**Background**

Our rental firm hires out robots to electronics factories, where an operator with a headset does the work from a distance. Customers ask for a full-size, two-legged humanoid that takes component reels from ordinary racks and sets them down in crates. Hired units are knocked, dropped and repaired on site by people who did not build them. We plan 300 a year.

**Goals**

- It has 28 powered body axes and two five-finger hands, which our control software already expects.
- It takes reels of up to 1 kg from shelves 1.7 m above the floor and sets them down at 0.5 m.
- It carries 3 kg in each hand, close to the body.
- It works for one hour on a charge, at an average of 360 W from a 60 V supply.
- A technician can change a fuse or replug a limb without taking an arm off.
- Batteries are swapped in under five minutes.

**Constraints**

- It passes a doorway 800 mm wide, walking forwards with its arms hanging.
- It weighs no more than 65 kg with hands and batteries.
- The hands come from our own pool. Their flange has four M3 threads on a 31.5 mm circle; they need 24 V and RS-485.
- It works indoors on level, dry floors at 10 to 35 °C.
- An emergency stop to ISO 13850, within reach of someone standing behind, removes power from every drive. Letting the button out must not start anything.
- Each site has a hoist for starting and parking. The robot may go limp without power.
- Parts and assembly should cost no more than 40,000 euros a unit.

## Design

**What the rack asks of the joints**

I plan on 61.5 kg, plus 6 kg in the hands. With all of it on the tip of one toe, 132 mm ahead of the ankle, the ankle must hold 67.5 × 9.81 × 0.132 = 87 N m. Standing on one leg, with the hip 87.5 mm from the middle, the hip roll must hold 58 N m.

The shelves set the limbs' lengths. A 285 mm thigh and a 345 mm shank put the shoulder 1,287 mm above the floor, and the palm's grip is 655 mm from the shoulder. At a 1.7 m shelf the grip still reaches 508 mm ahead of the shoulder. A hanging hand is at 632 mm, so the 0.5 m crate asks for a squat of 132 mm, with the knee bent about 76°. The knee then stands 192 mm ahead of the ankle. With some 59 kg above the knees, shared by two legs, each holds 56 N m.

Twenty-eight axes divide into six a leg, seven an arm and two in the neck. A waist axis would have to come out of an arm or the neck. Hip yaw turns the body instead.

**One drive for ten joints**

Hip roll and knee need around 60 N m for long spells, with plenty above that for steps and stumbles. Hip yaw, hip pitch and shoulder pitch need less, but the same size serves them. Ten bought actuators of that size would take a large share of the cost aim, so I build one drive core and use it ten times, 3,000 a year. A frameless motor gives 3.2 N m rated and 9.8 peak. Through a 20:1 planetary set at 90 to 92 % that is 58 and up to 180 N m. The housings, flanges, shields and caps are round, so they are turned from aluminium. A stainless rod brings the output's angle back through the hollow rotor, so the joint knows its position at power-up.

The hip roll drives lie behind the pelvis. A cradle hung only on a drive's output would tilt its 8 mm wide bearing at every step, so the cradle's other end runs in a ball bearing in a front plate. Dowels bring each pair of bearings in line. Yaw stands in the cradle and pitch lies across below it. For hip pitch, 6 kg held half a metre ahead is 29 N m over two drives rated 58 each. Yaw's bearing carries the weight, but its torque meets only friction and the body's inertia, against 100 N m peak.

**Keeping weight out of the lower leg**

A drive on the knee's axis would be simplest. But 285 mm from the hip it has 3.4 times the inertia that it has at 155 mm, where I put it. A crank of 38 mm and a steel link turn the shank one to one. The price is the lever: at the ends of the 150° travel it is 9.7 mm, and the 180 N m peak puts 180 / 0.0097 = 18.6 kN on the link. The hip's output bearing, at 8.7 kN static, would not bear that on an overhung crank. So the link runs in the leg's middle plane. The forked crank is held on one side by a 50 × 80 × 13 roller bearing of 20.9 kN and on the other by a needle bearing of 18.7 kN; neither takes much over 10 kN.

For the ankle, one small drive per axis gives only 40 N m × 42/38 = 44 in pitch, half of what the toe asks. Two drives side by side in effort do better: both sit in the upper shank, each with a crank and a rod to the foot. They add up in pitch and oppose each other in roll. With the levers as they stand, pitch has about 88 N m at its weakest, the toe-down end, against 87: too close to count on until the drives' torque is measured.

The legs' plates, cradles, cranks and shank are milled from 7075: 300 to 1,200 of each a year don't pay for forging dies, and the mass limit rules out steel except in the links, rods, shafts, pins and ankle cross. The ribbed foot has an 8 mm rubber sole.

**Shoulders, doorway and arms**

The elbow covers are the widest points, at 670 mm. If the shoulder pitch drives stood outside the torso's side plates, each would add 53 mm and leave 12 mm a side in the doorway, too little for a machine that sways. Instead they reach through the plates into the chest, held in turned cups.

The other arm joints and the neck are bought modules with hollow shafts, in two sizes: 62 mm, 30 N m rated and 60 peak; and 38 mm, 5.5 and 12. Building these small drives myself would mean two more motor and gear families for little gain. With 3 kg in the hand:

- The elbow carries 11 N m of payload and about 5 of forearm and hand, against 30.
- Wrist 1 carries 4.1 N m of payload and about 0.7 of hand, against 5.5.
- Shoulder pitch, with the arm straight out, carries 19 N m of payload and an estimated 15 of arm, against 58.
- Shoulder roll, with the arm straight out sideways, sees the same 34 N m against 30. That pose is for short lifts only.
- Wrist 2 has the same module as wrist 1 and a shorter lever. Arm and forearm twist carry only off-axis loads.
- Each finger takes 7.4 N at 38 mm, 0.28 N m against 0.6.
- The neck carries only the head; its 5.5 N m would hold 5.6 kg at 100 mm.

The modules' dowels are pressed into the loose brackets, or bonded into the printed head frame, and slip into the outputs, so no press force passes through a module's bearings.

**Skins, supply and cables**

Apart from the resin collar at the neck, torso, arm and leg covers are moulded in PC-ABS, 2.5 mm thick. At hundreds of sets a year, with rental damage on top, moulds beat printing and make spares cheap. The head frame is printed in resin, because the sensor bowl under its crown would not leave a simple mould.

One hour at 360 W needs 360 Wh. Two packs of 57.6 V and 3 Ah would hold 346 Wh, too little even when new. So each holds 3.75 Ah. Its sixteen cells of 21 × 70 mm lie across it, three high and six long, and take 63 × 126 mm of a case 100 mm high and 168 mm long. A pack weighs 1.8 kg, so one hand can draw it out of the waist. Behind an 80 A fuse and two contactors, a board gives each large drive its own plug-in fuse and socket. Dry rooms allow open vents and two fans instead of a sealed, heavier torso.

From the shoulder on, the arm's leads run through the hollow modules, with a free loop between chest and shoulder and another at the wrist. The wrist camera's lead runs outside the whole arm, through a clip, and plugs into a socket on the spine's shoulder, above the power board. Leg leads cross the hips in free loops, and a clamp at the waist keeps their pull off the plugs.

**Building and mending it**

Each rotor is built on its loose shield, so an anvil can back the bearing while it is pressed on. The drives are then closed and fitted: hips to pelvis, the legs, the torso frame, head and arms. The hips' front bearings go on while the cradles are still empty. The back cover is the last cover to go on. Four long screws, reached through the side covers, release it with the arms in place and lay the board's fuses and plugs bare.

**Against the brief**

- Axes and hands: met, 28 and two. The hand bracket takes the 31.5 mm circle. Both hands get 24 V from a converter and RS-485 from the motion computer.
- Shelf and crate: met by geometry. The grip reaches 1.94 m upward. A squat to the ankle's limit brings it down to 0.39 m, or to 0.47 m with the hands 300 mm ahead, past the knees. At 0.5 m that reach, with one reel, loads each knee with 54 × 9.81 × 0.23 / 2 = 61 N m, over the rated 58, so how long the motors bear it has to be worked out, and such squats kept shorter than that.
- Payload: not shown, even close to the body with the load's centre at the palm. Hip roll on one leg, at 58 of 58 N m, has nothing to spare, and wrist 1, at 4.8 of 5.5, has little. With only the far hand loaded, hip roll needs 53 + 11 = 64. Its heating over a walk must be calculated, and its ratio raised if it runs too hot.
- Doorway: not shown. The 670 mm leave 65 a side of the 800, but standing over one foot can shift the body by 87.5. The gait must be planned to sway less than 65, then tried.
- Mass: not shown. The plan is 61.5 kg against 65. The parts come to about 60.6 kg with the packs, which leaves 0.9 kg for the leads, still to be added up. At 61.5 kg plus payload the hip roll needs all of its 58 N m, and the toe 87 of the ankle's 88, so there is no room for more. Wiring and motors may still bring it over, so the first unit is weighed, and whatever it has above 61.5 kg must come off.
- One hour: to be tested. Sixteen cells of 3.6 V make 57.6, so new packs hold 2 × 57.6 × 3.75 = 432 Wh, and at 80 % of their capacity 432 × 0.8 = 346, which misses the hour. Cold takes some capacity too. They must be replaced at 90 %, where 432 × 0.9 = 389 Wh leaves 29 for the cold, and packs aged that far must last the hour in a test at 10 °C.
- Stop: missed until the limp robot can't fall on whoever pressed the button, which is the reel's task below. Two contacts drop two relays and two contactors, which cuts all 40 drives, and restarting needs the operator's reset. The button is on the back, 1.3 m up, within reach from behind; its black guard must turn yellow, the background that the standard asks for. To be tested to the standard.
- Fuse and plug access: to be tested. The board's fuses and plugs are reached with the arms on. The vision computer lies behind a side cover that the arm holds in place, so a wrist camera's lead that ended there could not be replugged. Its socket on the spine faces the open back instead, in the 29 mm between a converter and the shoulder drive. Reaching it there, and the picture through it, have to be tested. The two main fuses sit in the dock at the far end of the battery bay, and reaching them is to be tested.
- Battery swap: to be tested. Each pack has two screws.
- Temperature: to be tested at 35 °C.
- Knocks and drops: not shown. What the covers' posts and the printed head survive needs a sum and a test.
- Cost: not costed. Parts and assembly must be priced against the 40,000 euros before release. The shared drive core, the moulded covers and the two module sizes serve it.

I accept one weak spot: the knee link is loaded hardest at the ends of its travel. Another stays open: the chest cover and computers can't be reached until the side covers are off, which means taking the arms off first. The firm must say whether its people on site can do that.

A third I can't accept. There are no brakes, so a stop away from the hoist lets the robot fall, perhaps onto whoever pressed the button. It must work hooked to a self-locking fall-arrest reel on an overhead rail at each site. The brief gives only a hoist, so the rail is still to be asked for. The jerk on the lifting eyes and top plate has to be worked out, and a trial fall must show that the reel locks before the robot can hit someone at its back. Where the rail ends, as at a doorway, the way must first be closed to people.

I haven't put the reel into the model below, and it holds up its release.

design.py (build123d, millimetres) builds the pieces and their assembly, and ends with product, the parts list, where each made piece names the folder of its shop programs. Its other words: bodies: what moves as one, the first standing still; joins: how the copies of a body hold; joints: a tree, each at 0 in the pose drawn; loops: pins that close a linkage; couples: gears, screws, belts and cables; cables: drawn only; order: each copy with the way it comes from, and how far; show: about six seconds of the product at work; yearly: how many are made in a year; spec: the ratings, loads, sizes and flows of such a product; drives: what moves each axis; tools: tool points with their payload; balances: it walks, flies, swims or balances. Part 1 of 5:

FILE: design.py
import functools
import math
from bisect import bisect
from contextlib import contextmanager
from itertools import accumulate, groupby
from types import SimpleNamespace

from build123d import *


# Each link has its own frame: x forward, y to the robot's left, z up, the origin on the axis that moves it.
X, Y, Z = Vector(1, 0, 0), Vector(0, 1, 0), Vector(0, 0, 1)

# ---- Skeleton; the torso's origin lies midway between the hip roll axes
HIP_X, HIP_Y, HIP_DROP = -35, 87.5, 100
THIGH, SHANK, ANKLE_HEIGHT = 285, 345, 60
SHOULDER_Y, SHOULDER_Z = 282, 497
UPPER_ARM, ELBOW_X, FOREARM, WRIST_STEP = 285, 20, 235, 20
NECK_X, NECK_Z = -24, 658

LEAN, HIP_BEND, KNEE_BEND = 3, -23, 41
POSE = {"hip pitch": (HIP_BEND,) * 2, "knee": (KNEE_BEND,) * 2, "ankle pitch": (-LEAN - HIP_BEND - KNEE_BEND,) * 2,
        "shoulder pitch": (-14, -20), "shoulder roll": (0, 10), "arm twist": (12, 40), "elbow": (-98, -112),
        "wrist 1": (4, 0), "wrist 2": (-3, 0), "neck pitch": (24,)}

# ---- Ranges of the left side, in degrees from that stance; the right side mirrors them
RANGE = {"hip roll": (-18, 38), "hip yaw": (-50, 45), "hip pitch": (-115, 90), "knee": (0, 150), "ankle pitch": (-45, 20), "ankle roll": (-15, 15),
         "shoulder pitch": (-180, 90), "shoulder roll": (-20, 120), "arm twist": (-90, 90), "elbow": (-150, 0), "forearm twist": (-90, 90),
         "wrist 1": (-75, 40), "wrist 2": (-40, 40), "neck yaw": (-30, 30), "neck pitch": (-25, 25)}

# ---- Threads and fits
PITCH = {2: 0.4, 2.5: 0.45, 3: 0.5, 4: 0.7, 5: 0.8, 6: 1, 8: 1.25}
CLEARANCE = {2: 2.4, 2.5: 2.9, 3: 3.4, 4: 4.5, 5: 5.5, 6: 6.6, 8: 9}
COUNTERBORE = {2: 4.4, 2.5: 5.2, 3: 6.2, 4: 7.8, 5: 9.5, 6: 11}
HEAD = {2: 3.8, 2.5: 4.5, 3: 5.5, 4: 7, 5: 8.5, 6: 10, 8: 13}  # ISO 4762
LEAD_IN, SLIP, TIGHT = 0.5, 0.04, 0.03  # chamfer; a pilot's play; a press fit's interference
SEAT, JOURNAL, SHRINK = 0.02, 0.005, 0.08  # a bearing's or dowel's bore lies so far under its size (N7), a bearing's shaft over it (k5); a shrink fit's interference
DOWEL_PLAY, FRAME_DOWEL = 0.02, (4, 12)  # a dowel is pressed half into one piece, and slips into the other
BEND = 3.3  # a cable's bend radius, in diameters
BEARINGS = {"686": (6, 13, 5), "688": (8, 16, 5), "6802": (15, 24, 5), "6902": (15, 28, 7)}  # bore, outside, width


def ring(d, count, start=0, about=(0, 0)):
    """Points on a pitch circle."""
    return [(about[0] + d / 2 * math.cos(a), about[1] + d / 2 * math.sin(a)) for a in (math.radians(start + 360 * k / count) for k in range(count))]


def grid(us, vs):
    return [(u, v) for u in us for v in vs]


def housed(d):
    """The bore for a bearing's outer ring; the small ones bear half the interference."""
    return d - (SEAT if d > 18 else SEAT / 2)


def pm(value):
    return (-value, value)

# ---- Skins: rows of (height, half width, back, front, fullness); fullness 2 is an ellipse, 6 nearly square
WALL, SEAM = 2.5, 0.6
BOSS = (6, 2.45)  # for a tapping screw, outside and hole at its mouth
DRAFT = 1  # the skins lean by it to each side of a parting
SLOPE = math.tan(math.radians(DRAFT))
TORSO_SKIN = [(112, 130, -130, 102, 3.2), (200, 136, -146, 110, 3.2), (300, 142, -151, 116, 3.2), (400, 152, -152, 119, 3.2), (465, 161, -149, 118, 3.1),
              (512, 162, -142, 104, 3), (550, 153, -121, 79, 3), (575, 135, -93, 49, 2.8), (589, 113, -68, 22, 2.6), (595, 84, -52, 4, 2.4), (597, 52, -41, -7, 2.2)]
WAIST_SKIN = [(106, 155, -124, 92, 3), (160, 157, -126, 94, 3), (220, 155, -126, 94, 3), (270, 149, -126, 94, 3), (305, 141, -126, 94, 3)]
YOKE_SKIN = [(-87, 42, -43, 43, 2.1), (-70, 42, -47, 47, 2.3), (-50, 41, -55, 55, 2.9), (-30, 38, -61, 61, 3.8), (0, 37, -63, 63, 5),
             (15, 34, -63, 63, 5), (27, 25, -62, 62, 5), (34, 15, -61, 61, 5), (37, 6, -58, 58, 5)]
UPPER_SKIN = [(-335, 41, -36, 70, 3), (-285, 44, -43, 70, 3), (-240, 44, -46, 54, 2.6), (-190, 43, -46, 47, 2.4), (-140, 42, -44, 45, 2.2), (-88, 42, -43, 43, 2.1)]
ELBOW_SKIN = [(-119, 43, -63, 23, 2.1), (-90, 44, -66, 23, 2.3), (-60, 46, -68, 23, 2.8), (-30, 47, -65, 32, 3.6), (0, 47, -53, 42, 4.5),
              (18, 47, -41, 38, 4.5), (32, 46, -28, 27, 4.5), (39, 44, -15, 15, 4.5), (42, 41, -6, 6, 4.5)]
FOREARM_SKIN = [(-258, 7, -39, 39, 4), (-254, 14, -41, 41, 4), (-246, 21, -42, 42, 4), (-228, 23, -43, 43, 4), (-205, 26, -44, 44, 3.4),
                (-175, 37, -44, 44, 2.9), (-145, 42, -44, 44, 2.4), (-120, 43, -43, 43, 2.1)]
HEAD_SKIN = [(-37, 15, 68, 94, 2), (-28, 33, 36, 103, 2.2), (-8, 51, -18, 110, 2.4), (25, 66, -35, 117, 2.5), (70, 80, -44, 124, 2.6), (115, 87, -49, 124, 2.6),
             (150, 83, -48, 114, 2.5), (176, 67, -39, 93, 2.4), (193, 42, -16, 64, 2.1), (201, 13, 10, 38, 2)]
BOWL_SKIN = [(112, 52, -22, 150, 3), (127, 66, -36, 160, 2.8), (150, 80, -52, 170, 2.8), (164, 92, -66, 175, 2.8)]
PALM_SKIN = [(-134, 12, -40, 38, 4), (-122, 15, -42, 39, 4), (-95, 17, -43, 39, 3.4), (-68, 19, -38, 35, 2.8), (-52, 21, -28, 27, 2.3), (-43, 21, -22, 22, 2)]
TIP_SKIN = [(-42, 2, -5, -1, 2), (-39, 5, -7, 2, 2.2), (-30, 7, -7, 5, 2.5), (-18, 8, -8, 8, 3), (-9, 8, -8, 8, 3.5)]
SKINS = {"torso": TORSO_SKIN, "waist": WAIST_SKIN, "yoke": YOKE_SKIN, "upper": UPPER_SKIN, "elbow": ELBOW_SKIN, "forearm": FOREARM_SKIN, "head": HEAD_SKIN, "bowl": BOWL_SKIN, "palm": PALM_SKIN, "tip": TIP_SKIN}
SHUT_ENDS = {"torso": "top", "yoke": "top", "elbow": "top", "forearm": "bottom", "head": "top", "bowl": "bottom"}
PARTINGS = {"torso": "X", "yoke": "X", "upper": "XY", "elbow": "Y", "forearm": "X"}  # the axes that their moulds open along
ARM_SKINS = ("yoke", "upper", "forearm")  # widest at x = 0


# ---- Leg drives: the insides of the drums
def drive_size(**sizes):
    """A drive's sizes and the levels that follow from them. Its axis is z, its mounting face z = 0, its output on the side of +z."""
    s = SimpleNamespace(**sizes)
    s.gears_at = -s.lip - s.cross[2]
    s.gears_end = s.gears_at - s.gear_length
    s.coils_at = s.gears_end - s.shield - 1
    s.stack_at, s.stack_end = s.coils_at - s.overhang, s.coils_at - s.overhang - s.stack
    s.housing_end = s.stack_end - s.overhang - 2
    s.shield_end = s.housing_end - 2
    s.board_at = s.shield_end - 3
    s.back = s.board_at - BOARD - s.headroom - 1.4
    s.lead_at = s.board_at - BOARD - s.headroom / 2
    s.notch_end, s.magnets_at = s.lead_at - s.lead / 2 - s.grip, s.shield_end - 0.5
    s.front_seat, s.rear_seat = s.gears_end - 1.5, s.shield_end + 1.5 + WAVE
    s.hub_at = s.gears_at + s.hub[1]
    s.thread_end = s.gears_at - 0.15 * s.gear_length
    s.clamp_at = s.thread_end + 0.5 + s.clamp[1]
    s.mount_holes, s.link_holes, s.dowel_holes = ring(s.mount_pcd, s.mounts, 180 / s.mounts), ring(s.link_pcd, 6), ring(s.link_pcd, 2, 90)
    s.clamp_holes = ring(s.clamp_pcd, 2, 30) + ring(s.clamp_pcd, 2, -30)
    s.cap_holes, s.board_holes = ring(s.cap_pcd, 4, 45), ring(s.board_pcd, s.board_screws, 90)
    s.wire_holes = [(1 - s.phase_at + abs(k) * s.wire_row[0], k * s.wire_row[1]) for k in (-1, 0, 1)]
    return s


BOARD, WAVE, MAGNET = 1.6, 1, 2.5  # thicknesses: a board, the wave spring behind the floating rotor bearing as fitted, the encoders' magnets
SUN_GRIP, ROD_GRIP = 12, 5  # the sun's shank is bonded so deep into the rotor shaft, and the output encoder's rod into the flange
LARGE_SIZES = dict(core="Hip", d=106, pilot=(82, 3), out=10, flange=65, spigot=30, seal=(75, 4), lip=3, mounts=8, mount_m=4, mount_pcd=95, link_m=5, link_pcd=44, dowel=(6, 14), clamp_pcd=40,
                   ring=(72, 82), gear_length=20, suns=(18, 24), sun_shank=10, hub=(48, 4), pins=(8, 26, 7), ratio=20, shield=3, shield_d=88, bearing="6802", stator=(72, 94), stack=20, overhang=3,
                   slots=24, rotor_bore=22, rod=3, rod_way=4, rotor_magnet=20, cap_m=3, cap_pcd=100, dome=93, crown=58, board=86, board_m=2.5, board_pcd=79, board_screws=3, headroom=11, lead=8, grip=1,
                   phases=3.5, phase_at=35, wire_hole=2.15, wire_row=(3, 13.5))
LARGE = drive_size(name="Hip", cross=(60, 76, 8), static=8.7, clamp=(5, 16), **LARGE_SIZES)
KNEE = drive_size(name="Knee", cross=(50, 80, 13), static=20.9, clamp=(5, 20), **LARGE_SIZES)  # the same drive behind a heavier output bearing
SMALL = drive_size(name="Ankle", core="Ankle", d=62, pilot=(46, 2), out=8, flange=32, spigot=14, seal=(40, 3), lip=2.5, cross=(25, 41, 8), static=3.8, mounts=6, mount_m=3, mount_pcd=55, link_m=3, link_pcd=24,
                   dowel=(4, 12), clamp=(2.5, 16), clamp_pcd=19.5, ring=(38, 48), gear_length=15, suns=(9.5, 9.5), sun_shank=5, hub=(24, 2), pins=(4, 14, 6), ratio=25, shield=2.5, shield_d=50, bearing="688",
                   stator=(36, 52), stack=14, overhang=2.5, slots=12, rotor_bore=13, rod=2, rod_way=2.6, rotor_magnet=12, cap_m=2, cap_pcd=57, dome=52.5, crown=32, board=48, board_m=2, board_pcd=42.5, board_screws=2,
                   headroom=5, lead=4, grip=0.4, phases=1.6, phase_at=17, wire_hole=1.15, wire_row=(0.4, 8.6))
PIGTAIL = [(16.5, y) for y in pm(2.1)]  # the small drive's supply is soldered into its board
CORES = {"Hip": LARGE, "Ankle": SMALL}

# ---- Pelvis and hips
PLATE, GAP = 8, 2  # a drive's mounting plate, and the gap between it and what the output carries
FRAME_Y, PELVIS_Z, PELVIS_X = 120, (74, 84), (-116, 60)
CRADLE_X, CRADLE_FRONT, CRADLE_HALF, YAW_FACE = (-65, -58), (55, 63), 55, -24  # the cradle's walls
ROLL_FACE = HIP_X + CRADLE_X[0] - LARGE.out
FRONT_X = (HIP_X + CRADLE_FRONT[1] + GAP, HIP_X + CRADLE_FRONT[1] + GAP + 10)
REAR_TOP_SCREWS, FRONT_TOP_SCREWS = (-105, -75, -20, 20, 75, 105), (-105, -55, 55, 105)
PELVIS_DOWELS = {"rear": [(ROLL_FACE + PLATE / 2, y) for y in pm(90)], "front": [(sum(FRONT_X) / 2, y) for y in pm(80)]}  # they bring each hip's two bearings in line
FORK_TOP, FORK_HALF = YAW_FACE - LARGE.out, 36

# ---- Thigh and knee
THIGH_Y, THIGH_BOSS = (37, 47), 32
PITCH_FACE, KNEE_FACE = THIGH_Y[0] - LARGE.out, THIGH_BOSS + PLATE
KNEE_DRIVE, KNEE_R, DRUM_R = (12, -155), 52, 58
NOTCH = (46, -84, -18)  # in the thigh's front edge; the hip cradle's corner lies in it when the leg is raised
WEB_X, WEB_Z, WEB_SCREWS = (-45, 26), (-95, -83), [(x, -89) for x in (-38, -10, 18)]  # between the thigh's plates
GUARD_Y, GUARD_SCREWS = sum(THIGH_Y) / 2, [(69.2, -190), (60.2, -255)]
# The parallelogram lies in the leg's middle plane. Its lever is 9.7 mm at the ends of the range, where the drive's peak of 180 N m puts 18.6 kN on the link:
# 330 MPa in its bow, 58 MPa on its bushes, and 10.2 kN at most on each of the four bearings of crank and knee
CRANK_R, CRANK_START, KNEE_PIN = 38, 20, 16  # CRANK_START: its angle from upright with the leg straight
LINK_HALF, LINK_EYE, LINK_BUSH, LINK_SLOT = 10, 14, 18, 10.5
LINK_LENGTH = math.hypot(KNEE_DRIVE[0], THIGH + KNEE_DRIVE[1])
KNEE_LUG = (CRANK_R * math.sin(math.radians(CRANK_START)), CRANK_R * math.cos(math.radians(CRANK_START)))
KNEE_SHAFT_HALF = THIGH_Y[0] + 5
NEEDLES, THRUST_WASHER, KNEE_DOWEL = (20, 28, 16), (20.25, 36, 1.5), 60  # NK 20/16
CRANK_FACE, CRANK_BOSS = KNEE_FACE - KNEE.out, NEEDLES[2] - THIGH_Y[1]  # the crank spans from the drive's flange to a bearing in the inner plate
CRANK_LENGTH, CRANK_STUB, CRANK_FLOOR = CRANK_FACE - CRANK_BOSS - 0.5, 32, 7
ANKLE_SOCKET = (-39, -104)  # on the outer plate, facing down and back: the ankle drives' leads plug in here

# ---- Shank, ankle and foot
SHANK_HALF, SHANK_SLOT, SHANK_X, ANKLE_FACE = THIGH_Y[0] - THRUST_WASHER[2] - 0.1, 22, (-18, 23), 17
ANKLE_DRIVES = (-105, -171)
ANKLE_FORK, ANKLE_EYE = (15, 23), 13
ANKLE_BUSH, ANKLE_PINS = (10, 12, 8, 18), {"pitch": 45, "roll": 18}  # 1.6 kN a bush in a heel strike is 20 MPa
ANKLE_CRANK_R, BALL_WIDTH, ROD_END = 38, 18, (18, 30)  # a rod end's thread begins and ends so far from its ball
CRANK_BALL_X = ANKLE_FACE + SMALL.out + PLATE + BALL_WIDTH / 2
FOOT_BALL = Vector(CRANK_BALL_X, ANKLE_EYE + BALL_WIDTH / 2, -17)
ROD_D = 7.94  # 5/16 inch bar
CRANK_LEVEL = -12  # ankle pitch at which the cranks lie level
SHIN_X, SHIN_SCREWS = 36.5, [(-10, -138), (10, -138), (0, -207)]  # the front of the guard over the cranks' hubs
SOLE, FOOT_TOP = 7.94, -32  # 5/16 inch rubber sheet
TOE, HEEL, FOOT_HALF = 132, -92, 49
FOOT_SLOPES = [((52, FOOT_TOP), (TOE + 1, -44)), ((-30, FOOT_TOP), (HEEL - 1, -43))]  # toward toe and heel
FRONT_BLOCK_SCREWS, REAR_BLOCK_SCREWS = [(20, 0), (FOOT_BALL.X, 7), (FOOT_BALL.X, -7)], [(-19, y) for y in pm(15)]
FRONT_BLOCK_DOWELS, REAR_BLOCK_DOWELS = [(30, y) for y in pm(8)], [(-19, y) for y in pm(6)]

# ---- Torso frame and what it carries
SIDE_Y, SHELF_Z, TOP_Z, SPINE_X = (FRAME_Y, FRAME_Y + PLATE), (189, 197), (552, 560), (-4, 4)
PELVIS_EDGE, SHELF_EDGE, TOP_EDGE = [(x, 79) for x in (-68, -28, 8, 48)], [(x, 193) for x in (-62, 42)], [(x, 556) for x in (-54, -38)]
SIDE_DOWELS = [(x, 79) for x in (-48, 28)]
SPINE_EDGE, SPINE_TOP = [(0, z) for z in (226, 318, 410)], [(0, y) for y in pm(62)]
CUP_D, CUP_SCREWS, SHOULDER_FACE = 122, ring(115, 6), 158
ARM_X, ARM_REACH, ARM_FOOT = {1: 44, -1: -68}, {1: 52, -1: 54}, {1: FRAME_Y, -1: 88}  # the arms that hold the chest (1) and the back cover (-1)
ARM_Y, ARM_Z = 70, (310, 420)
ARM_FEET, BACK_POST = {way: [(x, z) for z in ARM_Z] for way, x in ARM_X.items()}, 7  # the back cover's screws are reached through the side covers, and it draws straight off
SIDE_SCREWS, WAIST_SCREWS, ARM_LEAD = [(-40, 345), (25, 345)], [(-66, 226), (24, 226), (-66, 128)], (-34, 408)
ARM_LEAD_FACE, ARM_LEAD_HOLE = 156, 18  # where the arm's harness and the wrist camera's lead leave the side cover
LANES = {"hip roll": -52, "hip yaw": -43, "hip pitch": -34, "knee": -25, "ankles": -16.5}  # x of a leg's cables under the waist cover
CLAMP_Y, CLAMP_TOP, CLAMP_Z, CLAMP_SCREWS = 140, 147, 183, (-61, -7)  # takes their pull off the plugs
ANKLE_LEAD, ARM_LEADS, CAMERA_LEAD = 6.5, (7, 5, 3.5), 4  # diameters: to the ankles' socket; to the shoulder, the elbow and the wrist
EYE_Y, COLLAR_SCREWS = 109, [(NECK_X, y) for y in pm(44)]
BATTERY, BATTERY_Y, DOCK_SCREWS = (168, 100, 100), 53, [(50, y) for y in pm(62)]
BATTERY_SCREWS, RAIL, RAIL_X, RAIL_HOLES = [(BATTERY_Y + y, 79) for y in pm(10)], (100, 12, 8), -20, pm(40)  # a rail under each pack and one over it
MOTION_Z, VISION_Z, COMPUTER_HOLES = 266, 384, grid(pm(44), pm(44))
POWER_Z, POWER_SIZE, STANDOFF = 278, (176, 150), 10
POWER_HOLES = grid(pm(78), pm(69)) + [(-39, -26), (39, -26), (0, 64)]
LIMB_SOCKETS = {"shoulder": (66, 54), "hip roll": (66, 38), "hip yaw": (66, 22), "hip pitch": (66, 6), "knee": (66, -10), "ankles": (72, -26), "arm": (56, -44), "wrist": (54, -62),
                "fan": (20, 52), "contactor": (60, 67)}  # on the power board, for the right side
SOCKETS = {"drive supply": (-9, -27), "drive return": (9, -27), "drive shunt": (16, 9), "arm converter in": (10, -44), "arm converter out": (10, -58), "arm shunt": (-8, -58), "neck": (34, -62),
           "motion": (-21, 24), "button": (0, 22), "vision": (21, 24), "stop": (0, 52), "pack": (-42, 67), "computer converter": (-19, 66), "hand converter": (19, 66), "light": (42, 67)}
BLADE_FUSES = {**{(name, way): (way * (u - 18), v) for name, (u, v) in LIMB_SOCKETS.items() for way in pm(1) if name not in ("ankles", "wrist", "fan", "contactor")},
               **{(name, 1): (SOCKETS[name][0] - apart, SOCKETS[name][1]) for name, apart in (("drive shunt", 18), ("arm converter in", 20.5))}}  # each holder has a peg
PORT_X, PORT_Y, PORTS, HEAD_LEAD = 18, 50, (-36, -12, 12, 36), (-54, 4.2)
CAMERA_JOINT = (99, 426)  # y of the wrist cameras' sockets, and the level of the spine's shoulders, on which they stand
JOINT_SCREWS = [(0, way * y) for way in pm(1) for y in (87, 111)]
CONVERTERS, CONVERTER_HOLES = [(y, 388) for y in (-78, 0, 78)], [(-24, -22), (24, 22)]
FANS, FAN_HOLES = [(y, 492) for y in pm(36)], [(-25, -25), (25, 25)]
SHUNTS, SHUNT_SIZE, SHUNT_HOLES = [(y, 438) for y in pm(42)], (60, 32, 22), [(-22, 9), (22, -9)]
CONTACTORS, IMU, UNIT_HOLES = [(-56, y) for y in pm(88)], (26, 88), [(0, y) for y in pm(20)]
SPEAKER, SPEAKER_HOLES = (84, 505), pm(30)  # the plane it is screwed to, and its height

# ---- Torso covers
CHEST_EDGE = [(0, 120), (54, 122, 26), (126, 415, 260), (132, 640)]  # (y, z, radius) of the silver panels' sides
BACK_EDGE = [(0, 198), (74, 201, 26), (122, 400, 200), (132, 640)]
LAPS = [(60, 145), (77, 215)]  # (y, z) on the chest's seams: tabs behind the side covers' narrow front legs
BAY_TOP, BOSS_Y, WAIST_RIM = 188, 174, 107
STOP_PANEL, STOP_TILT = (-121, 0, 561), -46
PANEL_HOLE, PORT_PAD, REAR_PANEL = 22.5, 4.2, [(-143, 385), (-152.4, 343), (-152.4, 304)]  # power button and two ports: (x of the face, z)
LIGHT_Z = 254

ARM_SERVO = SimpleNamespace(name="Arm servo", d=62, length=52, pilot=(46, 2), out=8, flange=34, spigot=14, bore=8, mount_m=3, mount_holes=ring(55, 6, 30), rear_holes=ring(52, 6, 30), link_m=4, link_holes=ring(25, 6),
                            dowel=(4, 10), dowel_holes=ring(27, 2, 90), side_holes=[(0, -23)])
WRIST_SERVO = SimpleNamespace(name="Wrist servo", d=38, length=36, pilot=(25, 2), out=6, flange=22, spigot=0, bore=5, mount_m=2.5, mount_holes=ring(32, 4, 45), rear_holes=ring(28, 4, 45), link_m=3, link_holes=ring(15, 4, 45),
                              dowel=(3, 8), dowel_holes=ring(16, 2, 90), side_holes=[])

# ---- Arm: the brackets under the shells and the screws that close them
CHEEK = 6
SHOULDER_FLANGE = SHOULDER_FACE + LARGE.out - SHOULDER_Y
ARM_ROLL_FACE, DRUM_D, FORK_GAP = 27, 71, 34.5
DRUM_BACK, DRUM_SCREWS, DRUM_SIDE_SCREW = ARM_ROLL_FACE - ARM_SERVO.length, ARM_SERVO.rear_holes[::2], (ARM_ROLL_FACE + ARM_SERVO.side_holes[0][1], 0)
YOKE_BASE, ELBOW_FACE, ELBOW_BASE = -52, 24, -72
UPPER_TOP = YOKE_BASE - ARM_SERVO.length - ARM_SERVO.out
FOREARM_TOP = ELBOW_BASE - WRIST_SERVO.length - WRIST_SERVO.out
UPPER_WALL, ELBOW_BAND = (18, ELBOW_FACE + CHEEK), 31
YOKE_LEAD, ELBOW_LEAD = -39, (-17.5, -49)  # where the cable passes back through these brackets, in grommets
YOKE_HALF, YOKE_WALL, YOKE_RIBS, YOKE_GROOVE = 22, 12, -37, 8  # a channel round the cable: 140 MPa at the shoulder's peak of 100 N m
IN_RIBS = [p for p in ARM_SERVO.rear_holes if p[0] > 1]  # the twist module's screws that pass through its ribs
YOKE_TIES, YOKE_ANCHOR = [(y, -68) for y in pm(37)], (0, YOKE_BASE + 3)
UPPER_TIES, UPPER_ANCHOR = [(-37, -125), (-38, -191), (38, -191)], (24, -128)
HEEL_X, HEEL_TIES, HEEL_ANCHOR, CLIP_AT = -26, [(-37, -290)], (7, -229), (-46.5, -172)
HUB_SCREWS = [(ELBOW_X + u, v - UPPER_ARM) for u, v in ARM_SERVO.rear_holes[1::3]]
ELBOW_TIES, ELBOW_ANCHOR = [(-56, -98), (14, -98)], (-ELBOW_X, ELBOW_BASE + 3)
FOREARM_TIES, FOREARM_ANCHOR = [(y, -138) for y in pm(34)], (0, -136)
WRIST_FORK, WRIST_DRIVE, WRIST_CRANK_R, WRIST_LEVEL = (28, 34), -169, 20, 17.5  # a parallelogram from a module in the forearm
WRIST_WALL, WRIST_FACE, WRIST_LINK_X = (19.3, 24), 14, 25.7
WRIST_BUSH, WRIST_PIN, WRIST_DOWEL = (6, 8, 6, 12), 14, (6, 8)  # the link carries 1.1 kN at the module's peak: 29 MPa on the near bush
CHEEK_HALF, CHEEK_SCREWS, CHEEK_DOWELS = 16, [(y, FOREARM_TOP - 3.5) for y in pm(5)], [(y, FOREARM_TOP - 3.5) for y in pm(12)]
WRIST_LUG = (-WRIST_CRANK_R * math.cos(math.radians(WRIST_LEVEL)), -WRIST_CRANK_R * math.sin(math.radians(WRIST_LEVEL)))
HAND_FACE, HAND_SCREWS = -43, ring(31.5, 4, 45)  # the hand's flange: four M3 on 31.5 mm
PILL_FACE, PILL_SCREW = WRIST_FACE + WRIST_SERVO.out + 5, (0, -14)
STALK_SCREWS, CAMERA_AT, CAMERA_TILT = [(y, HAND_FACE + 3) for y in pm(5)], (134, 0, -60), 38

# ---- Hand
KNUCKLES = {"index": (28, -136), "middle": (9.5, -142), "ring": (-9.5, -138), "little": (-28, -126)}
PHALANX, FINGER_R, FINGER_PIN = 38, 8, (4.4, -3.3)
THUMB_AXIS, THUMB_KNUCKLE, THUMB_SPREAD = (22, -5), (26, 0, -72), 56

# ---- Neck and head
NECK_TOP = TOP_Z[1] + PLATE + WRIST_SERVO.length + WRIST_SERVO.out
INLAY, GLUE_LINE = 2.3, 0.05  # the depth of the silver trims' recess
NECK_FACE, EAR_Y, EAR_D = -18, (24, 64), 44
EAR_BORE, EAR_CATCH = 36, 10  # under the ear caps, and the depth of the groove that holds them
HEAD_WALL, LID_Z, LID_SCREWS = 6, 178, [(22, y) for y in pm(41)]  # the crown comes off as a lid over the lidar's screws
SENSOR_FLOOR, LIDAR_X, HEAD_CAMERA_AT, HEAD_CAMERA_TILT = BOWL_SKIN[0][0] + 3, 32, (87, 0, 121), 15  # the camera looks down at the hands
LIDAR_SCREWS, HEAD_CAMERA_SCREWS = [(LIDAR_X + u, v) for u, v in grid(pm(24), pm(24))], [(0, y) for y in pm(22.5)]
LENSES, PROJECTOR, VISOR_WALL = (-32, 17, 32), -12, 2.1  # y of the head camera's windows


# ======== Modelling aids

def section(z, half, back, front, n, mid, leans):
    """The outline of a skin at height z, widest at x = mid. It leans in from x = mid and from y = 0 by the two slopes: a mould's draft."""
    edges, shares = [], [(math.sin(k * math.pi / 200) ** (2 / n), math.sin((100 - k) * math.pi / 200) ** (2 / n)) for k in range(101)]
    for way, deep in ((1, front - mid), (-1, mid - back)):
        in_y, in_x = min(leans[0] * deep, 0.3 * half), min(leans[1] * half, 0.3 * deep)
        for side in (1, -1):
            fine = [Vector(mid + way * (deep - in_x * v) * u, side * (half - in_y * u) * v, z) for u, v in shares]
            run = [0, *accumulate((b - a).length for a, b in zip(fine, fine[1:]))]
            spots = [(bisect(run, s := run[-1] * k / 6) - 1, s) for k in range(1, 6)]
            points = [fine[0], *(fine[i] + (fine[i + 1] - fine[i]) * ((s - run[i]) / (run[i + 1] - run[i])) for i, s in spots), fine[-1]]
            ways = [v.normalized() * (run[-1] / 6) for v in (Vector(way * deep, -side * in_y), Vector(way * in_x, -side * half))]
            edges.append(Edge.make_spline(points, ways, parameters=list(range(7)), scale=False))
    return Wire(edges)


def even(rows, count):
    """Rows at even steps, on curves that pass through the given ones and never overshoot them."""
    steps = [math.hypot(b[0] - a[0], max(abs(v - u) for u, v in zip(a[1:4], b[1:4]))) for a, b in zip(rows, rows[1:])]
    rates = [[(v - u) / h for u, v in zip(a, b)] for a, b, h in zip(rows, rows[1:], steps)]
    slopes = [rates[0], *([2 * p * q / (p + q) if p * q > 0 else 0 for p, q in zip(a, b)] for a, b in zip(rates, rates[1:])), rates[-1]]
    out = []
    for i in range(count):
        s, k = i * sum(steps) / (count - 1), 0
        while k < len(steps) - 1 and s > steps[k]:
            s, k = s - steps[k], k + 1
        t, h = s / steps[k], steps[k]
        out.append([(1 + 2 * t) * (1 - t) ** 2 * a + t * (1 - t) ** 2 * h * p + t * t * (3 - 2 * t) * b + t * t * (t - 1) * h * q for a, b, p, q in zip(rows[k], rows[k + 1], slopes[k], slopes[k + 1])])
    return out


@functools.cache
def body(name, inset=0.0):
    """A smooth solid through a skin's rows. With inset: the room inside it, which runs past its open ends; with a negative one: a panel that stands proud of it."""
    rows, shut = SKINS[name], SHUT_ENDS.get(name)
    if inset < 0:
        rows = [(z - inset * (z > rows[1][0]), half - inset, back + inset, front - inset, n) for z, half, back, front, n in rows]
    if inset > 0:
        fine, inner = even(rows, 600), []
        low, high = rows[0][0] + inset * (shut == "bottom"), rows[-1][0] - inset * (shut == "top")
        for z, *_, n in even(rows, 16):
            z = low + (z - rows[0][0]) * (high - low) / (rows[-1][0] - rows[0][0])
            near = [(r, math.sqrt(inset ** 2 - (r[0] - z) ** 2)) for r in fine if abs(r[0] - z) < inset]
            inner.append([z, min(r[1] - w for r, w in near), max(r[2] + w for r, w in near), min(r[3] - w for r, w in near), n])
        inner[0][0] -= shut != "bottom"
        inner[-1][0] += shut != "top"
        rows = inner
    rows, sections = even(rows, 18), []
    for k, row in enumerate(rows):
        a, b = rows[max(k - 1, 0)], rows[min(k + 1, len(rows) - 1)]
        steep = [min(math.hypot(1, (b[i] - a[i]) / (b[0] - a[0])), 4) for i in (1, 3)]
        leans = [SLOPE * s * (axis in PARTINGS.get(name, "")) for s, axis in zip(steep, "XY")]
        sections.append(section(*row, 0 if name in ARM_SKINS else (row[2] + row[3]) / 2, leans))
    return Solid.make_loft(sections)


def outline(*corners):
    """A flat face within the corners (u, v) or (u, v, radius of its rounding)."""
    points, arcs = [Vector(*c[:2]) for c in corners], []
    for k, corner in enumerate(corners):
        p, r = points[k], corner[2] if len(corner) > 2 else 0
        a, b = (points[k - 1] - p).normalized(), (points[(k + 1) % len(points)] - p).normalized()
        half = math.acos(max(-1, min(1, a.dot(b)))) / 2
        arcs.append((p + a * (r / math.tan(half)), p + (a + b).normalized() * (r / math.sin(half) - r), p + b * (r / math.tan(half))) if r else (p, None, p))
    return closed(arcs)


def wrap(*circles):
    """A flat face inside a band laid anticlockwise round the circles (u, v, radius); it passes outside those of negative radius."""
    normals = []
    for (u0, v0, r0), (u1, v1, r1) in zip(circles, circles[1:] + circles[:1]):
        normals.append(math.atan2(v1 - v0, u1 - u0) - math.acos((r0 - r1) / math.hypot(u1 - u0, v1 - v0)))
    arcs = []
    for k, (u, v, r) in enumerate(circles):
        a, b = normals[k - 1], normals[k]
        sweep = (b - a) % math.tau if r > 0 else -((a - b) % math.tau)
        first, middle, last = (Vector(u + r * math.cos(t), v + r * math.sin(t)) for t in (a, a + sweep / 2, b))
        arcs.append((first, middle if r else None, last))
    return closed(arcs)


def closed(arcs):
    edges = []
    for (first, middle, last), following in zip(arcs, arcs[1:] + arcs[:1]):
        if middle is not None:
            edges.append(Edge.make_three_point_arc(first, middle, last))
        if (following[0] - last).length > 1e-5:
            edges.append(Edge.make_line(last, following[0]))
    return Face(Wire(edges))


def disc(d, u=0, v=0):
    return Face(Wire.make_circle(d / 2, Plane((u, v, 0))))


def oblong(u0, u1, v0, v1, r=0):
    return outline((u0, v0, r), (u1, v0, r), (u1, v1, r), (u0, v1, r))


def both_sides(*corners):
    """An outline that is symmetric about u = 0, from its corners on the side of positive u."""
    return outline(*corners, *[(-c[0], *c[1:]) for c in reversed(corners) if c[0]])


def spot(axis, level, u=0, v=0):
    """The point (u, v) of the plane across an axis: (y, z) across X, (x, z) across Y, (x, y) across Z."""
    return Vector(level, u, v) if axis.X else Vector(u, level, v) if axis.Y else Vector(u, v, level)


def across(axis, level):
    return Plane(spot(axis, level), x_dir=Y if axis.X else X, z_dir=X if axis.X else -Y if axis.Y else Z)


def pad(sketch, axis, start, end, mode=Mode.ADD):
    """Extrudes a sketch, or several, along an axis from one level to another."""
    faces = [across(axis, start) * f for f in (sketch if isinstance(sketch, list) else [sketch])]
    extrude(faces, amount=end - start, dir=axis, mode=mode)


def prism(sketch, axis, start, end, taper=0):
    """The same as a solid of its own, which narrows toward its end by the taper in degrees."""
    face, way = across(axis, start) * sketch, axis * (end - start)
    return Solid.extrude_taper(face if face.normal_at().dot(way) > 0 else -face, way, taper) if taper else Solid.extrude(face, way)


def pocket(sketch, axis, start, end):
    pad(sketch, axis, start, end, Mode.SUBTRACT)


def trim(sketch, axis, start=-900, end=900):
    """Keeps only what lies within the sketch."""
    pad(sketch, axis, start, end, Mode.INTERSECT)


def turned(profile, axis=Z, about=(0, 0), mode=Mode.ADD):
    """Revolves a profile of (diameter, level) corners, or (diameter, level, chamfer), about an axis through the point about."""
    points = []
    for k, corner in enumerate(profile):
        p, c = Vector(corner[0] / 2, corner[1]), corner[2] if len(corner) > 2 else 0
        sides = [(Vector(q[0] / 2, q[1]) - p).normalized() for q in (profile[k - 1], profile[(k + 1) % len(profile)])]
        points += [p + side * c for side in sides] if c else [p]
    face = Face(Wire.make_polygon([spot(axis, p.Y, about[0] + p.X, about[1]) for p in points]))
    revolve(face, Axis(spot(axis, 0, *about), axis), mode=mode)


def drill(way, level, points, *steps):
    """Holes that enter at a level and run along way; each step is (diameter, depth)."""
    tools = [Solid.make_cylinder(d / 2, depth, Plane(spot(way, level, *p), z_dir=way)) for p in points for d, depth in steps]
    add(tools, mode=Mode.SUBTRACT)


def tap(way, level, points, m, depth, through=False):
    """Tapped holes; the core hole of a blind one runs on for two pitches."""
    drill(way, level, points, (m, depth), *([] if through else [(m - PITCH[m], depth + 2 * PITCH[m])]))


def clear(way, level, points, m, depth, sunk=0):
    """Clearance holes for screws, counterbored where the heads are sunk."""
    drill(way, level, points, (CLEARANCE[m], depth), *([(COUNTERBORE[m], sunk)] if sunk else []))


def dowel_seats(way, level, points, dowel):
    """Reamed blind holes that dowels are pressed into for half their length."""
    drill(way, level, points, (dowel[0] - SEAT, dowel[1] / 2 + 1))


def dowel_holes(way, level, points, dowel, depth):
    """Reamed holes that slip over them."""
    drill(way, level, points, (dowel[0] + DOWEL_PLAY, depth))


def seat(axis, mouth, floor, d, about=(0, 0)):
    """A bore for a bearing or a pilot, with a lead-in at its mouth."""
    turned([(0, mouth), (d + 2 * LEAD_IN, mouth), (d, mouth + math.copysign(LEAD_IN, floor - mouth)), (d, floor), (0, floor)], axis, about, Mode.SUBTRACT)


def cones(way, level, points, d, length=70):
    """Round pins that widen along way by a mould's draft."""
    return [Solid.make_cone(d / 2, d / 2 + 0.6 * SLOPE * length, length, Plane(spot(way, level, *p), z_dir=way)) for p in points]


def posts(form, way, level, points, d=9.2, hole=0):
    """Posts from a level out into the wall of a form; those for tapping screws are cored down to that wall."""
    with BuildPart() as pillars:
        add(cones(way, level, points, d))
        add(form(WALL / 2), mode=Mode.INTERSECT)
        if hole:
            add(cones(-way, level + 70 * sum(way), points, hole - 1.2 * SLOPE * 70), mode=Mode.SUBTRACT)
    return pillars.part


def wells(way, level, points, floor=3, d=COUNTERBORE[3]):
    """The room for the heads of screws that pass along way through a cover, whose foot lies at that level."""
    return cones(-way, level - floor * sum(way), points, d)


def sunk_screws(way, level, points, floor=3):
    drill(-way, level, points, (CLEARANCE[3], floor))
    add(wells(way, level, points, floor), mode=Mode.SUBTRACT)


# ======== Standard parts

def hexagon(flats):
    return outline(*ring(flats / math.cos(math.pi / 6), 6))


def make_screw(m, length):
    """ISO 4762."""
    with BuildPart() as screw:
        turned([(0, -length), (m, -length, 0.1 * m), (m, 0), (HEAD[m], 0), (HEAD[m], m, 0.1 * m), (0, m)])
        pocket(hexagon({2: 1.5, 2.5: 2, 3: 2.5, 4: 3, 5: 4, 6: 5, 8: 6}[m]), Z, m, 0.45 * m)
    return screw.part


def make_button_screw(m, length):
    """ISO 7380."""
    head, high = {3: (5.7, 1.65), 4: (7.6, 2.2), 6: (10.5, 3.3)}[m]
    with BuildPart() as screw:
        turned([(0, -length), (m, -length, 0.1 * m), (m, 0), (head, 0), (head, 0.15 * high), (0.85 * head, 0.6 * high), (0.55 * head, high), (0, high)])
        pocket(hexagon({3: 2, 4: 2.5, 6: 4}[m]), Z, high, 0.3 * high)
    return screw.part


def make_tapping_screw():
    """ISO 7049, 2.9 x 9.5."""
    length = 9.5
    with BuildPart() as screw:
        turned([(0, -length), (0.6, -length), (2.9, 2.3 - length), (2.9, 0), (5.5, 0), (5.5, 2.4, 0.9), (0, 2.4)])
        pocket(oblong(-1.4, 1.4, -0.35, 0.35), Z, 2.4, 1.1)
        pocket(oblong(-0.35, 0.35, -1.4, 1.4), Z, 2.4, 1.1)
    return screw.part


def make_shoulder_screw(d, shoulder, m, thread):
    """Of the kind that is sold with its shoulder ground to length; the shoulder's end bears on z = 0."""
    head, high = {6: (10, 3), 8: (13, 5)}[d]
    with BuildPart() as screw:
        turned([(0, -thread), (m, -thread, 0.1 * m), (m, 0), (d - 0.02, 0), (d - 0.02, shoulder), (head, shoulder), (head, shoulder + high, 0.5), (0, shoulder + high)])
        pocket(hexagon(d / 2), Z, shoulder + high, shoulder + 0.4 * high)
    return screw.part


def make_sleeve(bore, d, length):
    """A plain ring: a spacer, a bush or a bearing's ring."""
    with BuildPart() as sleeve:
        turned([(bore, 0), (d, 0, 0.2), (d, length, 0.2), (bore, length)])
    return sleeve.part


def make_flanged_bush(bore, d, length, flange):
    """Its flange lies on z = 0, and its body reaches into the hole below."""
    with BuildPart() as bush:
        turned([(bore + SLIP, -length), (d + SLIP, -length, 0.2), (d + SLIP, 0), (flange, 0), (flange, 1), (bore + SLIP, 1)])
    return bush.part


def make_grommet(hole, bore, length):
    """Its lip lies on z = 0, and its neck reaches into the hole below."""
    with BuildPart() as grommet:
        turned([(bore, -length), (hole + 0.08, -length, 0.2), (hole + 0.08, 0), (hole + 2, 0), (hole + 2, 0.8, 0.3), (bore, 0.8)])
    return grommet.part


def make_inner_ring(bore, d, width):
    return make_sleeve(bore, bore + 0.32 * (d - bore), width)


def make_outer_ring(bore, d, width):
    return make_sleeve(bore + 0.32 * (d - bore) + 0.5, d, width)


def make_pin(d, length):
    with BuildPart() as pin:
        turned([(0, 0), (d, 0, 0.08 * d), (d, length, 0.08 * d), (0, length)])
    return pin.part


def make_thin_nut():
    """ISO 4035, M6."""
    with BuildPart() as nut:
        pad(hexagon(10), Z, 0, 3)
        drill(Z, 0, [(0, 0)], (6, 3))
    return nut.part


# ======== Leg drive: frameless motor, two planetary stages, crossed roller bearing, two encoders and driver

def housing_profile(s):
    lip_bore, waist = s.seal[0] - 3, s.stator[1] + 4
    relief = [] if s is SMALL else [(s.d, -15), (waist, -22), (waist, s.housing_end + 18), (s.d, s.housing_end + 11)]
    return [(s.seal[0], s.pilot[1], 0.3), (s.pilot[0] - SLIP, s.pilot[1], 0.3), (s.pilot[0] - SLIP, 0), (s.d, 0, LEAD_IN), *relief, (s.d, s.housing_end, LEAD_IN),
            (s.stator[1], s.housing_end, LEAD_IN), (s.stator[1], s.stack_at), (s.shield_d, s.stack_at, 0.3), (s.shield_d, s.gears_end), (s.ring[1], s.gears_end, 0.3), (s.ring[1], s.gears_at),
            (housed(s.cross[1]), s.gears_at, 0.3), (housed(s.cross[1]), -s.lip), (lip_bore, -s.lip), (lip_bore, s.pilot[1] - s.seal[1]), (s.seal[0], s.pilot[1] - s.seal[1])]


def make_hip_housing(s=LARGE):
    with BuildPart() as housing:
        turned(housing_profile(s))
        tap(-Z, 0, s.mount_holes, s.mount_m, 2.5 * s.mount_m)
        tap(Z, s.housing_end, s.cap_holes, s.cap_m, 7)
    return housing.part


def make_hip_flange(s=LARGE):
    """The output: the carrier's three pins drive it, and four screws draw both against the bearing's inner ring. Two dowels drive the link."""
    end, m = s.hub_at + 0.2, s.clamp[0]
    with BuildPart() as flange:
        turned([(0, end), (s.cross[0] + JOURNAL, end, LEAD_IN), (s.cross[0] + JOURNAL, -s.lip), (s.flange, -s.lip, LEAD_IN), (s.flange, s.out, LEAD_IN), (s.spigot - SLIP, s.out),
                (s.spigot - SLIP, s.out + 2, LEAD_IN), (0, s.out + 2)])
        drill(-Z, s.out + 2, [(0, 0)], (s.spigot - 6, s.out / 2 + 2))
        tap(-Z, s.out, s.link_holes, s.link_m, 2 * s.link_m + 1.5)
        clear(-Z, s.out, s.clamp_holes, m, s.out - end, s.out - s.clamp_at)
        dowel_seats(-Z, s.out, s.dowel_holes, s.dowel)
        drill(Z, end, ring(s.pins[1], 3), (s.pins[0], s.pins[2] + 1))
        drill(Z, end, [(0, 0)], (s.rod + 0.1, ROD_GRIP + 1))
    return flange.part


def make_hip_mid_shield(s=LARGE):
    """Shrunk into the housing."""
    _, d, width = BEARINGS[s.bearing]
    rear, mouth = s.gears_end - s.shield, s.front_seat - width
    with BuildPart() as shield:
        turned([(d - 3, s.gears_end), (s.shield_d + SHRINK, s.gears_end, LEAD_IN), (s.shield_d + SHRINK, rear, 0.3), (d + 4, rear), (d + 4, mouth, 0.3),
                (housed(d), mouth, 0.3), (housed(d), s.front_seat), (d - 3, s.front_seat)])
    return shield.part


def make_hip_end_shield(s=LARGE):
    """The rear bearing floats in it on a wave spring. Its rim carries the driver board, which it cools."""
    _, d, width = BEARINGS[s.bearing]
    face, mouth, well = s.housing_end + 1.5, s.rear_seat + width, s.board_pcd - s.board_m - 2
    with BuildPart() as shield:
        turned([(d - 3, s.rear_seat - WAVE), (d + DOWEL_PLAY, s.rear_seat - WAVE), (d + DOWEL_PLAY, mouth, 0.3), (d + 4, mouth, 0.3), (d + 4, face), (s.stator[1] - SLIP, face, LEAD_IN), (s.stator[1] - SLIP, s.housing_end), (s.d, s.housing_end, 0.3),
                (s.d, s.shield_end, 0.3), (s.board + 0.8, s.shield_end), (s.board + 0.8, s.board_at, LEAD_IN), (well, s.board_at), (well, s.shield_end), (d - 3, s.shield_end)])
        clear(Z, s.shield_end, s.cap_holes, s.cap_m, 2)
        tap(Z, s.board_at, s.board_holes, s.board_m, face - s.board_at, through=True)
        drill(Z, s.shield_end, s.wire_holes, (s.phases + 1, face - s.shield_end))
    return shield.part


def make_hip_rotor_shaft(s=LARGE):
    """Hollow for the output encoder's rod, and of a steel that doesn't short the magnets at its tail."""
    bore, _, width = BEARINGS[s.bearing]
    journal, floor, room = bore + JOURNAL, s.front_seat - SUN_GRIP - 2, 2 * s.rod + 1
    shoulder, front, rear, tail = bore + 2.4, s.front_seat - width, s.rear_seat + width, s.magnets_at
    with BuildPart() as shaft:
        turned([(s.rod_way, floor), (s.sun_shank, floor), (s.sun_shank, s.front_seat, 0.3), (journal, s.front_seat, 0.3), (journal, front), (shoulder, front), (shoulder, front - 2),
                (s.rotor_bore - SLIP, front - 2, LEAD_IN), (s.rotor_bore - SLIP, rear + 2, LEAD_IN), (shoulder, rear + 2), (shoulder, rear), (journal, rear), (journal, tail, 0.3),
                (room, tail), (room, tail + MAGNET + 0.5), (s.rod_way, tail + MAGNET + 0.5)])
    return shaft.part


def make_hip_encoder_rod(s=LARGE):
    """Brings the output's angle back through the gears and the rotor to the driver board."""
    with BuildPart() as rod:
        pad(disc(s.rod), Z, s.magnets_at, s.magnets_at + round(s.hub_at + ROD_GRIP - s.magnets_at))
    return rod.part


def notch_half(s):
    return s.lead / 2 + 1.5

def make_hip_cap(s=LARGE):
    """Its notch is open to the rim, so that it goes on over a lead that is plugged in."""
    rim, floor = s.shield_end - 3, s.back + 1.4
    with BuildPart() as cap:
        turned([(0, floor), (s.board + 1, floor), (s.board + 1, s.shield_end, 0.3), (s.d, s.shield_end, 0.3), (s.d, rim, 0.3), (s.dome, rim), (s.dome, s.back, 1.5), (s.crown, s.back), (s.crown - 2, s.back - 0.8), (0, s.back - 0.8)])
        clear(Z, rim, s.cap_holes, s.cap_m, 3)
        pocket(oblong(0, s.d, *pm(notch_half(s))), Z, s.shield_end, s.notch_end)
    return cap.part


def make_notch_grommet(s):
    """Slit, so that it opens round the lead; the cap's notch squeezes it shut, and its lip inside the cap takes the lead's pull."""
    half, wall = notch_half(s), (s.board + 1) / 2
    with BuildPart() as grommet:
        pad(oblong(*pm(half + 0.04), s.notch_end, s.shield_end), X, wall, s.d / 2 - 1)
        pad((disc(2 * wall) & oblong(wall - 3, wall, *pm(half + 2))) + oblong(wall - 3, wall + 1, *pm(half + 0.04)), Z, s.notch_end, s.board_at - BOARD - 0.2)
        drill(X, 0, [(0, s.lead_at)], (s.lead, s.d))
    return grommet.part


def make_hip_driver_board(s=LARGE):
    with BuildPart() as board:
        pad(disc(s.board), Z, 0, BOARD)
        drill(Z, 0, [(x, -y) for x, y in s.board_holes], (s.board_m + 0.2, BOARD))
        drill(Z, 0, s.wire_holes, (s.wire_hole, BOARD))
        if s is SMALL:
            drill(Z, 0, PIGTAIL, (1.6, BOARD))
    return board.part


def make_stator(s):
    bore, d = s.stator
    width = math.pi * (bore + 3) / s.slots - 1
    with BuildPart() as stator:
        turned([(bore, s.stack_at), (d - SLIP, s.stack_at, 0.3), (d - SLIP, s.stack_end), (bore, s.stack_end)])
        coil = oblong(bore / 2 + 1, s.shield_d / 2 - 1.5, -width / 2, width / 2, 2)
        pad([Rot(0, 0, 360 * k / s.slots) * coil for k in range(s.slots)], Z, s.coils_at, s.stack_end - s.overhang)
        pad(disc(s.shield_d - 3) & oblong(-d, s.wire_holes[0][0] + s.phases, *pm(s.wire_row[1] + s.phases)), Z, s.stack_end - 1, s.stack_end - s.overhang)  # the windings' terminals
    return stator.part


def make_rotor(s):
    """The magnet ring on its hub."""
    d, hub, middle = s.stator[0] - 1, s.rotor_bore + 6, s.stack_at - s.stack / 2
    front, rear = s.front_seat - BEARINGS[s.bearing][2] - 2, s.rear_seat + BEARINGS[s.bearing][2] + 2
    with BuildPart() as rotor:
        turned([(s.rotor_bore, front), (hub, front), (hub, middle + 1.5), (0.86 * d, middle + 1.5), (0.86 * d, s.stack_at), (d, s.stack_at), (d, s.stack_end), (0.86 * d, s.stack_end),
                (0.86 * d, middle - 1.5), (hub, middle - 1.5), (hub, rear), (s.rotor_bore, rear)])
    return rotor.part


def make_ring_gear(s):
    """Bonded with retaining compound: a press fit would let go as the aluminium housing warms."""
    outside = s.ring[1] - SLIP
    with BuildPart() as gear:
        turned([(s.ring[0], s.gears_at), (outside, s.gears_at, LEAD_IN), (outside, s.gears_end, 0.3), (s.ring[0], s.gears_end)])
    return gear.part


def make_carrier(s):
    step = s.gear_length / 10
    z = [s.gears_at - k * step for k in (0, 1.5, 5, 6, 9.5)]
    with BuildPart() as carrier:
        pad(disc(s.flange - 1), Z, z[0], z[1])
        pad(disc(s.flange - 1), Z, z[2], z[3])
        pad(disc(s.suns[1] - 1), Z, z[1], z[2])
        for sun, start, end in ((s.suns[1], z[1], z[2]), (s.suns[0], z[3], z[4])):
            pad([disc((s.ring[0] - sun) / 2 - 0.6, *p) for p in ring((s.ring[0] + sun) / 2, 3)], Z, start, end)
        pad(disc(s.hub[0]), Z, z[0], s.hub_at)
        pad([disc(s.pins[0] - 0.02, *p) for p in ring(s.pins[1], 3)], Z, s.hub_at, s.hub_at + s.pins[2])
        drill(-Z, s.hub_at, s.clamp_holes, (s.clamp[0], s.hub_at - s.thread_end))
        drill(-Z, s.hub_at, [(0, 0)], (s.rod_way, s.gear_length))
    return carrier.part


def make_sun(s):
    with BuildPart() as sun:
        turned([(0, s.gears_at - 0.63 * s.gear_length), (s.suns[0], s.gears_at - 0.63 * s.gear_length), (s.suns[0], s.gears_end + 0.3), (s.sun_shank - SLIP, s.gears_end + 0.3),
                (s.sun_shank - SLIP, s.front_seat - SUN_GRIP, 0.3), (0, s.front_seat - SUN_GRIP)])
        drill(Z, s.front_seat - SUN_GRIP, [(0, 0)], (s.rod_way, SUN_GRIP + s.gear_length))
    return sun.part


def make_knee_housing():
    return make_hip_housing(KNEE)


def make_knee_flange():
    return make_hip_flange(KNEE)


def make_ankle_housing():
    return make_hip_housing(SMALL)


def make_ankle_flange():
    return make_hip_flange(SMALL)


def make_ankle_mid_shield():
    return make_hip_mid_shield(SMALL)


def make_ankle_end_shield():
    return make_hip_end_shield(SMALL)


def make_ankle_rotor_shaft():
    return make_hip_rotor_shaft(SMALL)


def make_ankle_encoder_rod():
    return make_hip_encoder_rod(SMALL)


def make_ankle_cap():
    return make_hip_cap(SMALL)


def make_ankle_driver_board():
    return make_hip_driver_board(SMALL)


# ======== Pelvis and legs

def drive_seat(s, way, face, about=(0, 0), thick=PLATE):
    """The pilot bore and the sunk screws of a drive whose mounting face lies at that level and whose output points along way."""
    axis, far = Vector(*map(abs, way)), face + thick * sum(way)
    seat(axis, face, far, s.pilot[0], about)
    clear(-way, far, [(about[0] + u, about[1] + v) for u, v in s.mount_holes], s.mount_m, thick, min(s.mount_m + 0.2, thick - 2))


def output_seat(s, way, face, about=(0, 0), thick=PLATE, sunk=True):
    """The spigot's bore and the holes for the screws and dowels of a link on a drive's output."""
    axis, far = Vector(*map(abs, way)), face + thick * sum(way)
    if s.spigot:
        seat(axis, face, far, s.spigot, about)
    clear(-way, far, [(about[0] + u, about[1] + v) for u, v in s.link_holes], s.link_m, thick, (thick - 3) * sunk)
    fit = -SEAT if s in (ARM_SERVO, WRIST_SERVO) else DOWEL_PLAY  # a bought module's dowels are pressed into the link
    drill(way, face, [(about[0] + u, about[1] + v) for u, v in s.dowel_holes], (s.dowel[0] + fit, thick))


def make_pelvis_rear():
    """Carries both hip roll drives."""
    top, front = PELVIS_Z[0], ROLL_FACE + PLATE
    with BuildPart() as plate:
        pad(wrap((-FRAME_Y, top, 0), (-HIP_Y, 0, 56), (0, -42, -24), (HIP_Y, 0, 56), (FRAME_Y, top, 0)), X, ROLL_FACE, front)
        for y in pm(HIP_Y):
            drive_seat(LARGE, X, ROLL_FACE, (y, 0))
        pocket(oblong(-22, 22, 0, 48, 10), X, ROLL_FACE, front)
        tap(-Z, top, [(ROLL_FACE + PLATE / 2, y) for y in REAR_TOP_SCREWS], 4, 12)
        dowel_seats(-Z, top, PELVIS_DOWELS["rear"], FRAME_DOWEL)
    return plate.part


def make_pelvis_front():
    """Carries the hips' front bearings."""
    top = PELVIS_Z[0]
    _, d, width = BEARINGS["6902"]
    with BuildPart() as plate:
        pad(wrap((-FRAME_Y, top, 0), (-HIP_Y, 0, 30), (-40, 16, -14), (40, 16, -14), (HIP_Y, 0, 30), (FRAME_Y, top, 0)), X, *FRONT_X)
        for y in pm(HIP_Y):
            seat(X, FRONT_X[1], FRONT_X[1] - width, housed(d), (y, 0))
            pocket(disc(d - 4, y), X, *FRONT_X)
        pocket([oblong(y - 22, y + 22, 28, 54, 8) for y in pm(HIP_Y - 6)] + [oblong(-42, 42, 42, 62, 8)], X, FRONT_X[1], FRONT_X[1] - 6)
        tap(-Z, top, [(sum(FRONT_X) / 2, y) for y in FRONT_TOP_SCREWS], 4, 12)
        dowel_seats(-Z, top, PELVIS_DOWELS["front"], FRAME_DOWEL)
    return plate.part


def make_hip_cradle():
    """Turns about the roll axis, with the yaw drive standing in it."""
    floor = YAW_FACE - PLATE
    with BuildPart() as cradle:
        pad(oblong(CRADLE_X[0], CRADLE_FRONT[1], -CRADLE_HALF, CRADLE_HALF), Z, floor, YAW_FACE)
        for wall in (CRADLE_X, CRADLE_FRONT):
            pad(wrap((-CRADLE_HALF, YAW_FACE, 0), (CRADLE_HALF, YAW_FACE, 0), (0, 0, 33)), X, *wall)
        output_seat(LARGE, X, CRADLE_X[0], thick=CRADLE_X[1] - CRADLE_X[0], sunk=False)
        drive_seat(LARGE, -Z, YAW_FACE)
        drill(-X, CRADLE_FRONT[1], [(0, 0)], (12, PLATE))
        drill(-X, CRADLE_FRONT[1], LARGE.link_holes, (9.5, PLATE))  # for the driver that reaches the rear wall's screws
    return cradle.part


def make_hip_pin():
    """The cradle's front journal, along z from the cradle's face."""
    with BuildPart() as pin:
        turned([(8, -PLATE), (12 + TIGHT, -PLATE, LEAD_IN), (12 + TIGHT, 0), (18, 0), (18, 5), (15 + JOURNAL, 5), (15 + JOURNAL, 12, LEAD_IN), (8, 12)])
    return pin.part
